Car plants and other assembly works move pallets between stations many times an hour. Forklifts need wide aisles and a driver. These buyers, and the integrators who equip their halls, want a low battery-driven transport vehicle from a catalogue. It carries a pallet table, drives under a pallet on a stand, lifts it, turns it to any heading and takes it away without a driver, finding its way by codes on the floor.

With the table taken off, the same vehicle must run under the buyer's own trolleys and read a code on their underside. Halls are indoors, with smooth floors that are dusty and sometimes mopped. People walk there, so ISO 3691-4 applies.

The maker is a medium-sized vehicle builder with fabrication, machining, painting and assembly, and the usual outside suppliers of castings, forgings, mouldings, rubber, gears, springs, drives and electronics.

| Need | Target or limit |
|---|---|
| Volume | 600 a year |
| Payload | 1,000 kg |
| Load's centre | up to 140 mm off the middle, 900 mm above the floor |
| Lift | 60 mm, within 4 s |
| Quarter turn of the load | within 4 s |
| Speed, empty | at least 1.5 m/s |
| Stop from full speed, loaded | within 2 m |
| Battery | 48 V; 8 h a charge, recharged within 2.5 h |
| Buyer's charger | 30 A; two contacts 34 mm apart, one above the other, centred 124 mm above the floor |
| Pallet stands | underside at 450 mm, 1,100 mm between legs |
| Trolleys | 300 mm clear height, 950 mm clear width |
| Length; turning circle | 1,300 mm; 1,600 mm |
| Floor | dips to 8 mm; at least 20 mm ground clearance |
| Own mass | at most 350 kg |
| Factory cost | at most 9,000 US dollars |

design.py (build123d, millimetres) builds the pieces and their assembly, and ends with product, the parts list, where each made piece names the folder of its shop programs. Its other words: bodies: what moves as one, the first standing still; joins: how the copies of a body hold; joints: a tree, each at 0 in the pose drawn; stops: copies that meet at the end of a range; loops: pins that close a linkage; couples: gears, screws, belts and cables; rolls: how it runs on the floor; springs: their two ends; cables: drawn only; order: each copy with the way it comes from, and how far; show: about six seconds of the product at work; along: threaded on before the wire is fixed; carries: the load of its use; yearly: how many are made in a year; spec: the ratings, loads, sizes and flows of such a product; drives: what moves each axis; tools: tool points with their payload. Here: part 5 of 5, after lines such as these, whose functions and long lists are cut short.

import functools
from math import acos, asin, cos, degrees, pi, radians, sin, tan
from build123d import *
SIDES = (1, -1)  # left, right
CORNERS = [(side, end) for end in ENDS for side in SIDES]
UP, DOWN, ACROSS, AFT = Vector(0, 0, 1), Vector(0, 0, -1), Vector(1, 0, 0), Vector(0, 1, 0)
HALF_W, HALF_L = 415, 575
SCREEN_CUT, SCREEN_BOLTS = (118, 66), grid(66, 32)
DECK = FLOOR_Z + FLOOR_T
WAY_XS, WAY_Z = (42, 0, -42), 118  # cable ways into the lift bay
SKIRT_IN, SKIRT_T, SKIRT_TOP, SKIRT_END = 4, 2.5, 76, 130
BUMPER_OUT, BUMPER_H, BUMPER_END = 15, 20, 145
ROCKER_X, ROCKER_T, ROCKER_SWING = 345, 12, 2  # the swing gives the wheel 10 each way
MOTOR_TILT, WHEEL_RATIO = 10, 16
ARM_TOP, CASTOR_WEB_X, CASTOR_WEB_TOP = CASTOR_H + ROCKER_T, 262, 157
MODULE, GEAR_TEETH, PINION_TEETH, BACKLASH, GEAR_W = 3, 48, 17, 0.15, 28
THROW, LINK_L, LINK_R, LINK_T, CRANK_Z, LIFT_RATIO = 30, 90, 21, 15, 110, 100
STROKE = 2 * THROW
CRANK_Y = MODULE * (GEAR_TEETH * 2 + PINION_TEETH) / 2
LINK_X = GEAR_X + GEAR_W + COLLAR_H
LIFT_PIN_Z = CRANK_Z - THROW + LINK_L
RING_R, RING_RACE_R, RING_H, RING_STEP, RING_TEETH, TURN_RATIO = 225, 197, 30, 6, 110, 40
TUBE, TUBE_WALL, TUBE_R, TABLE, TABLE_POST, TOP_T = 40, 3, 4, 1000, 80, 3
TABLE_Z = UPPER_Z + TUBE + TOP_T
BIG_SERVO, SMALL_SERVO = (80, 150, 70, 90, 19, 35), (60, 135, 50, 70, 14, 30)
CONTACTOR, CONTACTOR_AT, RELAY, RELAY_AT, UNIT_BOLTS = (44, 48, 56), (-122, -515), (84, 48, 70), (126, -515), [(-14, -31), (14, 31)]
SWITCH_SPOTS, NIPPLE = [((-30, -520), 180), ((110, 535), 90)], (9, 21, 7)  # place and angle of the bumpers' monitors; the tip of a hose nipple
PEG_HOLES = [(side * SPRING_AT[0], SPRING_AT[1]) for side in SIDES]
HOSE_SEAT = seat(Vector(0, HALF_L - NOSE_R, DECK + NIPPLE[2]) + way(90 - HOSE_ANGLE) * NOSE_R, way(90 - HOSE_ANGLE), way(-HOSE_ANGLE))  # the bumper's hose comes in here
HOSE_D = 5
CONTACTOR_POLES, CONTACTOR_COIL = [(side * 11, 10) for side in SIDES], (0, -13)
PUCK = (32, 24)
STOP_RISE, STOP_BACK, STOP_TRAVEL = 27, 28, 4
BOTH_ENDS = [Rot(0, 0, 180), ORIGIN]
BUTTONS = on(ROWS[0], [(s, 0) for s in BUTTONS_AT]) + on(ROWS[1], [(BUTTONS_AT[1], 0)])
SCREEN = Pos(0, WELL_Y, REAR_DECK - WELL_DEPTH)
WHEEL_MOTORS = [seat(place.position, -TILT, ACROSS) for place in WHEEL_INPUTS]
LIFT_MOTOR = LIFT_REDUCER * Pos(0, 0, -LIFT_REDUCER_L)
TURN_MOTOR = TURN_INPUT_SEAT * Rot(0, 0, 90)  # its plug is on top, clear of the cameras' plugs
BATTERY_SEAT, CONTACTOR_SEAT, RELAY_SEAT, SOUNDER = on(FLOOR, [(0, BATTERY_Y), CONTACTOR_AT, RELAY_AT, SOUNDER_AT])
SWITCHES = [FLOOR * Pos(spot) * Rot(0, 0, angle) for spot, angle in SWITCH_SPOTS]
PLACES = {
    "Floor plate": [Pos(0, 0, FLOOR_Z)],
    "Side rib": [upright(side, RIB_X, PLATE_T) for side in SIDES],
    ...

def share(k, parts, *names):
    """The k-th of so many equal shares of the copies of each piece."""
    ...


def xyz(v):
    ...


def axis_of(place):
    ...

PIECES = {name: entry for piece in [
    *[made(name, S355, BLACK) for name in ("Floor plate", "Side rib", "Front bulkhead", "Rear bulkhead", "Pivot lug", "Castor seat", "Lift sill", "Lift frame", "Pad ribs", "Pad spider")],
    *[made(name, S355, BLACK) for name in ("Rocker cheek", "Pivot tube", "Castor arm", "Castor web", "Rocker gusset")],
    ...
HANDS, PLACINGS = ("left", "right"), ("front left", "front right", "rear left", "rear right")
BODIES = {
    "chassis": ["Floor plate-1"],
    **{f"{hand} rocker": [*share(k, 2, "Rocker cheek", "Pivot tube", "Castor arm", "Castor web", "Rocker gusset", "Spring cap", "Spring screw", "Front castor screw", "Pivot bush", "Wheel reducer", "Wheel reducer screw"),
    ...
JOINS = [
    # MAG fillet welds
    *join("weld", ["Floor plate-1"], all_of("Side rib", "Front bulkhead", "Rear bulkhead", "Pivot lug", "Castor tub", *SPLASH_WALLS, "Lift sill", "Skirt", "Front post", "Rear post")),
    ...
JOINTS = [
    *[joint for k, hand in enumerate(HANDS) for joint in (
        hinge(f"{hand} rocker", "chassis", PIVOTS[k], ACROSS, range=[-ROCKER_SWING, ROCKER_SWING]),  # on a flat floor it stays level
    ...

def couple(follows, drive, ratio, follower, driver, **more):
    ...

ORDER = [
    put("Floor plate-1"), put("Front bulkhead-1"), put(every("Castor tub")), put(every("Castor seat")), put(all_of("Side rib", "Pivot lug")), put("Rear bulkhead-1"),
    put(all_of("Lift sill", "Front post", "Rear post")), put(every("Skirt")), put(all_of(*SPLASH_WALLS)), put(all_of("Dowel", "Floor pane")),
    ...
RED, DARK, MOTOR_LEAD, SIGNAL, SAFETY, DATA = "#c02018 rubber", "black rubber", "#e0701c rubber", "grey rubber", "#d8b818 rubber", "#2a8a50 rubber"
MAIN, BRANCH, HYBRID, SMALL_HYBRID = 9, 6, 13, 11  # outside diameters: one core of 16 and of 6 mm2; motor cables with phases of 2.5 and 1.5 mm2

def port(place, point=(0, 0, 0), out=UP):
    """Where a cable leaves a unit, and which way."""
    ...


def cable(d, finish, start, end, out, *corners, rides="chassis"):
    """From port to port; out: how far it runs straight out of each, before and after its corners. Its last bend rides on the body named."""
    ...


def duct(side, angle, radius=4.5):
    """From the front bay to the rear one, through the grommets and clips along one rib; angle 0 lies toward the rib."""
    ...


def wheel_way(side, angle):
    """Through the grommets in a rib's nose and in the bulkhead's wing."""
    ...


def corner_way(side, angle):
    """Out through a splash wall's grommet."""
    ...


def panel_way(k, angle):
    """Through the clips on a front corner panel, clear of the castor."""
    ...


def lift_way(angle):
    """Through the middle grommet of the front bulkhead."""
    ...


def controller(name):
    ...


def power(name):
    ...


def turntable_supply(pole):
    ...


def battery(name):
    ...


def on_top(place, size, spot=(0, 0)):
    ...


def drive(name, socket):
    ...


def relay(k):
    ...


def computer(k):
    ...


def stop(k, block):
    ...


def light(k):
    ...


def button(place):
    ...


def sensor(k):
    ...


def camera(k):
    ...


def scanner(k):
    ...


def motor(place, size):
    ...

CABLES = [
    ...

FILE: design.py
    cable(4, DARK, turntable_supply(-1), drive("turntable", "minus"), (8, 5)),
    # Motors: phases, brake and encoder in one sheath
    *[cable(HYBRID, MOTOR_LEAD, drive(f"{hand} wheel", "motor"), motor(WHEEL_MOTORS[k], BIG_SERVO), (101, 24), (side * 318, -5, 178), rides=f"{hand} rocker") for k, (hand, side) in enumerate(zip(HANDS, SIDES))],
    cable(HYBRID, MOTOR_LEAD, drive("lift", "motor"), motor(LIFT_MOTOR, BIG_SERVO), (43, 42), (WAY_XS[0], -349, WAY_Z), (WAY_XS[0], -230, WAY_Z), (49, -130, 163)),
    cable(SMALL_HYBRID, MOTOR_LEAD, drive("turntable", "motor"), motor(TURN_MOTOR, SMALL_SERVO), (38, 33), (WAY_XS[2], -344, WAY_Z), (WAY_XS[2], -232, WAY_Z), (-18, -150, 172), (-80, -65, 184), rides="lift frame"),
    # 24 V
    cable(4, DARK, power("left wheel"), drive("left wheel", "logic"), (23, 26), (172, -315, 70), *wheel_way(1, 60)),
    cable(4, DARK, power("right wheel"), drive("right wheel", "logic"), (51, 43), *wheel_way(-1, 60)),
    cable(4, DARK, power("lift"), drive("lift", "logic"), (10, 12), (-87, -348, 92)),
    cable(4, DARK, power("turntable"), drive("turntable", "logic"), (17, 10)),
    cable(4, DARK, power("controller"), controller("supply"), (10, 31), (-17, -362, 100)),
    cable(4, DARK, power("computer"), computer(3), (33, 16)),
    cable(4, DARK, power("relay"), relay(0), (12, 17)),
    # Stop circuit
    cable(4, SAFETY, relay(9), stop(0, -1), (67, 71), *corner_way(1, 90), (268, -528, 134), *panel_way(0, 90)),
    cable(4, SAFETY, stop(0, 1), stop(2, 1), (51, 10), *panel_way(0, 210)[::-1], (267, -528, 129), *corner_way(1, 18)[::-1], (137, -397, 142), *duct(1, 0), (345, 371, 148)),
    cable(4, SAFETY, stop(2, -1), stop(3, -1), (11, 14), (352, 408, 123), (257, 469, 127), (110, 549, 66), (-125, 541, 86), (-236, 487, 129), (-350, 418, 142)),
    cable(4, SAFETY, stop(1, 1), stop(3, 1), (66, 10), *panel_way(1, 210)[::-1], (-267, -528, 129), *corner_way(-1, 18)[::-1], (-162, -378, 119), *duct(-1, 0, 9.5), (-338, 411, 148)),
    cable(4, SAFETY, relay(5), stop(1, -1), (8, 12), (36, -458, 179), *corner_way(-1, 90), (-268, -528, 134), *panel_way(1, 90), (-345, -418, 118)),
    cable(4, SAFETY, relay(14), button(BUTTONS[0]), (7, 5), (154, -518, 125), *corner_way(1, 234), (223, -491, 120)),
    cable(4, SAFETY, relay(7), button(BUTTONS[1]), (20, 9), *corner_way(1, 306), (278, -451, 164), (327, -435, 117)),
    cable(4, SAFETY, on_top(SWITCHES[0], PUCK), relay(11), (8, 17), (56, -464, 125)),
    cable(4, SAFETY, relay(8), on_top(SWITCHES[1], PUCK), (11, 7), (164, -377, 147), *duct(1, 60), (174, 499, 118)),
    cable(6, SAFETY, scanner(0), relay(6), (17, 16), (36, -446, 152)),
    cable(4, SAFETY, relay(10), on_top(CONTACTOR_SEAT, CONTACTOR, CONTACTOR_COIL), (11, 8), (60, -470, 160), (-6, -457, 172), (-39, -468, 171)),
    cable(4, SAFETY, relay(13), controller("relay"), (17, 37)),
    cable(5, SAFETY, relay(4), drive("left wheel", "safe"), (19, 26), (165, -347, 104), *wheel_way(1, 300)),
    cable(5, SAFETY, relay(1), drive("right wheel", "safe"), (14, 27), (-37, -388, 152), *wheel_way(-1, 300), (-290, -213, 58)),
    cable(5, SAFETY, relay(3), drive("lift", "safe"), (22, 7)),
    cable(5, SAFETY, relay(2), drive("turntable", "safe"), (19, 7), (-41, -387, 109), (-115, -352, 110)),
    # CAN bus and serial lines
    cable(4, DATA, controller("drives"), drive("left wheel", "bus in"), (20, 20), *wheel_way(1, 120)),
    cable(4, DATA, drive("lift", "bus in"), drive("left wheel", "bus out"), (20, 20), *wheel_way(1, 240), (311, -199, 64)),
    cable(4, DATA, drive("lift", "bus out"), drive("turntable", "bus in"), (13, 13), (29, -321, 112)),
    cable(4, DATA, drive("turntable", "bus out"), drive("right wheel", "bus in"), (5, 88), (-137, -350, 76), *wheel_way(-1, 120)),
    cable(4, DATA, controller("battery"), battery("bus"), (6, 14), (167, -375, 88), *duct(1, 240), (184, 517, 121)),
    cable(4, DATA, controller("computer"), computer(5), (40, 15)),
    cable(4, DATA, controller("screen"), port(SCREEN, (SCREEN_CUT[0] / 2 - 1, 0, -12), ACROSS), (45, 5), *duct(1, 120), (169, 408, 196)),
    # Ethernet
    cable(5, DATA, scanner(1), computer(4), (7, 10)),
    cable(5, DATA, computer(2), camera(0), (30, 17), *lift_way(18), (42, -107, 153)),
    cable(5, DATA, computer(0), camera(1), (29, 35), *lift_way(162), (-62, -66, 162)),
    # Sensors, start button, lights and sounder
    cable(4, SIGNAL, controller("lift down"), sensor(1), (16, 5), *lift_way(234), (-36, -208, 125)),
    cable(4, SIGNAL, controller("lift up"), sensor(0), (15, 6), (70, -311, 97), *lift_way(306)),
    cable(4, SIGNAL, controller("home"), sensor(2), (10, 16), (43, -310, 128), *lift_way(90), (10, -195, 162), (-40, -180, 188), (-92, -142, 162), rides="lift frame"),
    cable(4, SIGNAL, controller("start"), button(BUTTONS[2]), (19, 9), (-88, -468, 130), *corner_way(-1, 306), (-270, -459, 161), (-328, -432, 120)),
    cable(4, SIGNAL, controller("sounder"), on_top(SOUNDER, PUCK), (11, 9), (45, -470, 92)),
    cable(4, SIGNAL, controller("lamp"), button(PLACES["Charge lamp"][0]), (7, 11), (165, -377, 93), *duct(1, 180), (172, 502, 157)),
    cable(4, SIGNAL, controller("front left light"), light(0), (5, 56), (135, -479, 138), *corner_way(1, 162), (267, -532, 130), *panel_way(0, 330)),
    cable(4, SIGNAL, controller("front right light"), light(1), (97, 56), *corner_way(-1, 162), (-267, -532, 130), *panel_way(1, 330)),
    cable(4, SIGNAL, controller("rear left light"), light(2), (5, 11), (159, -380, 115), (218, -338, 114), *duct(1, 300), (301, 463, 152)),
    cable(4, SIGNAL, controller("rear right light"), light(3), (22, 11), (-34, -348, 126), *duct(-1, 180), (-228, 422, 149), (-324, 450, 122)),
    # Hoses of the bumpers
    *[{"d": HOSE_D, "finish": DARK, "through": [["chassis", xyz((switch * Pos(NIPPLE)).position), xyz(Plane(switch).y_dir)], ["chassis", xyz((end * HOSE_SEAT * Pos(0, 0, 3 - SKIRT_IN)).position), xyz(axis_of(end * HOSE_SEAT))]]}
      for switch, end in zip(SWITCHES, BOTH_ENDS)],
]

product = {
    "name": "One-tonne under-ride AGV with pallet table",
    "yearly": 600,
    "pieces": PIECES,
    "bodies": BODIES,
    "joins": JOINS,
    "joints": JOINTS,
    "loops": [{"between": [f"{corner} link", "lift frame"], "at": [side * (LINK_X + LINK_T / 2), end * CRANK_Y, LIFT_PIN_Z], "axis": [1, 0, 0]} for corner, (side, end) in zip(PLACINGS, CORNERS)],
    "couples": [
        *[couple(f"{hand} rotor", f"{hand} wheel", side * WHEEL_RATIO, *share(k, 2, "Wheel reducer input", "Wheel reducer output"), unit=True) for k, (hand, side) in enumerate(zip(HANDS, SIDES))],
        couple("lift pinion", "front crank", -GEAR_TEETH / PINION_TEETH, "Lift pinion-1", "Crank gear-1"),
        couple("idler", "lift pinion", -PINION_TEETH / GEAR_TEETH, "Idler gear-1", "Lift pinion-1"),
        couple("rear crank", "idler", -1, "Crank gear-2", "Idler gear-1"),
        couple("lift rotor", "lift pinion", LIFT_RATIO, "Lift reducer input-1", "Lift reducer output-1", unit=True),
        couple("turn pinion", "turntable", RING_TEETH / PINION_TEETH, "Turn pinion-1", "Slewing inner ring-1"),
        couple("turn rotor", "turn pinion", TURN_RATIO, "Turn reducer input-1", "Turn reducer output-1", unit=True),
    ],
    "stops": [
        *[{"joint": f"{hand} rocker", "at": at, "between": [f"Rocker cheek-{k + 1}", buffer]} for k, hand in enumerate(HANDS) for at, buffer in zip((ROCKER_SWING, -ROCKER_SWING), share(k, 2, "Buffer"))],
        *[{"joint": f"{corner} stop", "at": at, "between": share(k, 4, "Stop button", "Stop button head")} for k, corner in enumerate(PLACINGS) for at in (0, STOP_TRAVEL)],
    ],
    "springs": [{"copy": f"Rocker spring-{k + 1}", "from": ["chassis", [*PEG_HOLES[k], DECK]], "to": [f"{hand} rocker", [*PEG_HOLES[k], ARM_TOP]]} for k, hand in enumerate(HANDS)],
    "drives": [
        *[{"joint": f"{hand} wheel", "by": [f"Servo motor-{k + 1}", f"Servo rotor-{k + 1}"], "rated": 36, "peak": 108, "speed": 985, "brake": True} for k, hand in enumerate(HANDS)],
        {"joint": "front crank", "by": ["Servo motor-3", "Servo rotor-3"], "rated": 400, "peak": 700, "speed": 63, "brake": True},
        {"joint": "turntable", "by": ["Turn motor-1", "Turn rotor-1"], "rated": 200, "peak": 400, "speed": 60, "brake": True},
    ],
    "rolls": {"along": [0, -1, 0], "wheels": [*[[f"{hand} wheel", f"Tread-{k + 1}"] for k, hand in enumerate(HANDS)], *[[f"{corner} castor", f"Castor wheels-{k + 1}"] for k, corner in enumerate(PLACINGS)]]},
    "tools": [{"on": "Table top-1", "at": [0, 0, TABLE_Z], "payload_kg": 1000}],
    "carries": [{"on": ["Table top-1"], "newtons": 9810}],
    # Rails
    #   48 V    battery, 50 Ah, with BMS and 100 A fuse; 16 mm2 leads on M6 studs, plus through the isolator (125 A), to the power board.
    #           At peak torque and top speed a wheel draws 47 A, both 94 A; the lift runs only at a standstill
    #   drives  48 V behind the contactor (100 A, 16 mm2): wheels and lift by 50 A fuses and 6 mm2 on studs, turntable by a 20 A fuse and 2.5 mm2 on an XT60
    #   charge  the two contacts in the funnel, 6 mm2 to the battery's own charge contactor, 30 A; dead until the station is docked
    #   24 V    two converters of 3 A on the power board, ahead of the contactor: one for controller, computer and safety controller,
    #           one for the drives' logic, the encoders and the brakes, so that no position is lost in a stop
    #   3.3 V   converter on the controller board, 0.5 A
    #   A shift is a third loaded travel (380 W), a third empty (110 W), a third standing, with 70 W of logic: 234 W, or 1870 of the 2160 usable Wh in 8 hours
    # Motors: one hybrid cable each, with phases, 24 V brake and multi-turn encoder, from a drive of 20 A, 60 A peak with its own brake output
    #   left wheel, right wheel, lift  750 W, 19 A, 57 A peak; drives 1, 2 and 3; 2.5 mm2 phases
    #   turntable                      400 W, 10 A, 30 A peak; drive 4; 1.5 mm2 phases
    #   The lift's drive is limited to 700 N m at the crank: 248 N m and 9.7 kN on the reducer's shaft
    # Stop circuit, yellow cables, all on two channels to the safety controller: four stop buttons in series, both bumpers' monitors, the scanner, the reset and brake release buttons,
    #   the contactor's coil and mirror contact, and a cable of its own to each drive with quick stop, safe torque off and the encoder's repeat
    #   A stop is made by the motors, at 1.2 m/s2 (70 N m a wheel) into the battery; at standstill, or after 1.6 s, torque and contactor go off and the brakes hold
    #   The scanner's field follows the safely measured speed, down to a docking field at 0.3 m/s, and travel resumes by itself 2 s after it is clear;
    #   only stop buttons and bumpers need the reset. Backwards the speed is held to 0.15 m/s
    #   At that braking the load's centre may lie 160 off the middle, at 1000 above the floor: about the rockers' pivots 2030 N m then hold against 1300,
    #   and the tail would lift only at 2 m/s2, beyond the drives' 1.6. The worst castor carries 5.1 kN of its 5.9. Loaded, it pulls away at 0.5 m/s2
    #   Sounder and lights warn while the lift moves
    # Brake release: the button's two contacts are only inputs of the safety controller. Two of its pulse-tested outputs, in each wheel drive's yellow cable, must both be on
    #   to open the brake. They come on after 2 s of standstill on both encoders, with the torque off and the button pressed anew, and drop when it is let go,
    #   above 0.3 m/s, or on a new stop. With a flat battery the levers on the wheel motors release the brakes
    # Controller board, grey cables: inputs for lift down, lift up and turntable home sensors and the start button;
    #   a transistor output for each corner light, the charge lamp, the start button's lamp and the sounder
    #   One keyed JST housing for each pin-out: XH 2 supply, XH 3 inputs, XH 4 serial lines, XH 5 CAN, PH 2 lamps and sounder, PH 3 start button
    # Data, green cables: CAN to the drives in a chain and to the BMS; serial lines to computer and screen; Ethernet to the scanner, and with 24 V to both cameras
    # No fan: the drives are screwed to the steel floor and bulkhead
    "cables": CABLES,
    "order": ORDER,
    "show": [
        {"move": {"roll": 500}, "seconds": 1.5},
        {"move": {"front crank": 180}, "seconds": 1.5},
        {"move": {"turntable": 180}, "seconds": 2},
        {"move": {"front crank": 0}, "seconds": 1},
        {"move": {"roll": 0}, "seconds": 1.5},
    ],
    "spec": {"size": [2 * (HALF_L + BUMPER_OUT), TABLE, TABLE_Z], "grams": 271000, "volts": 48, "run_hours": 8,
             "work": [{"drive": "front crank", "by": "motor", "out": "lift", "travel": STROKE, "newtons": 9810, "rated": 400000}]},
}
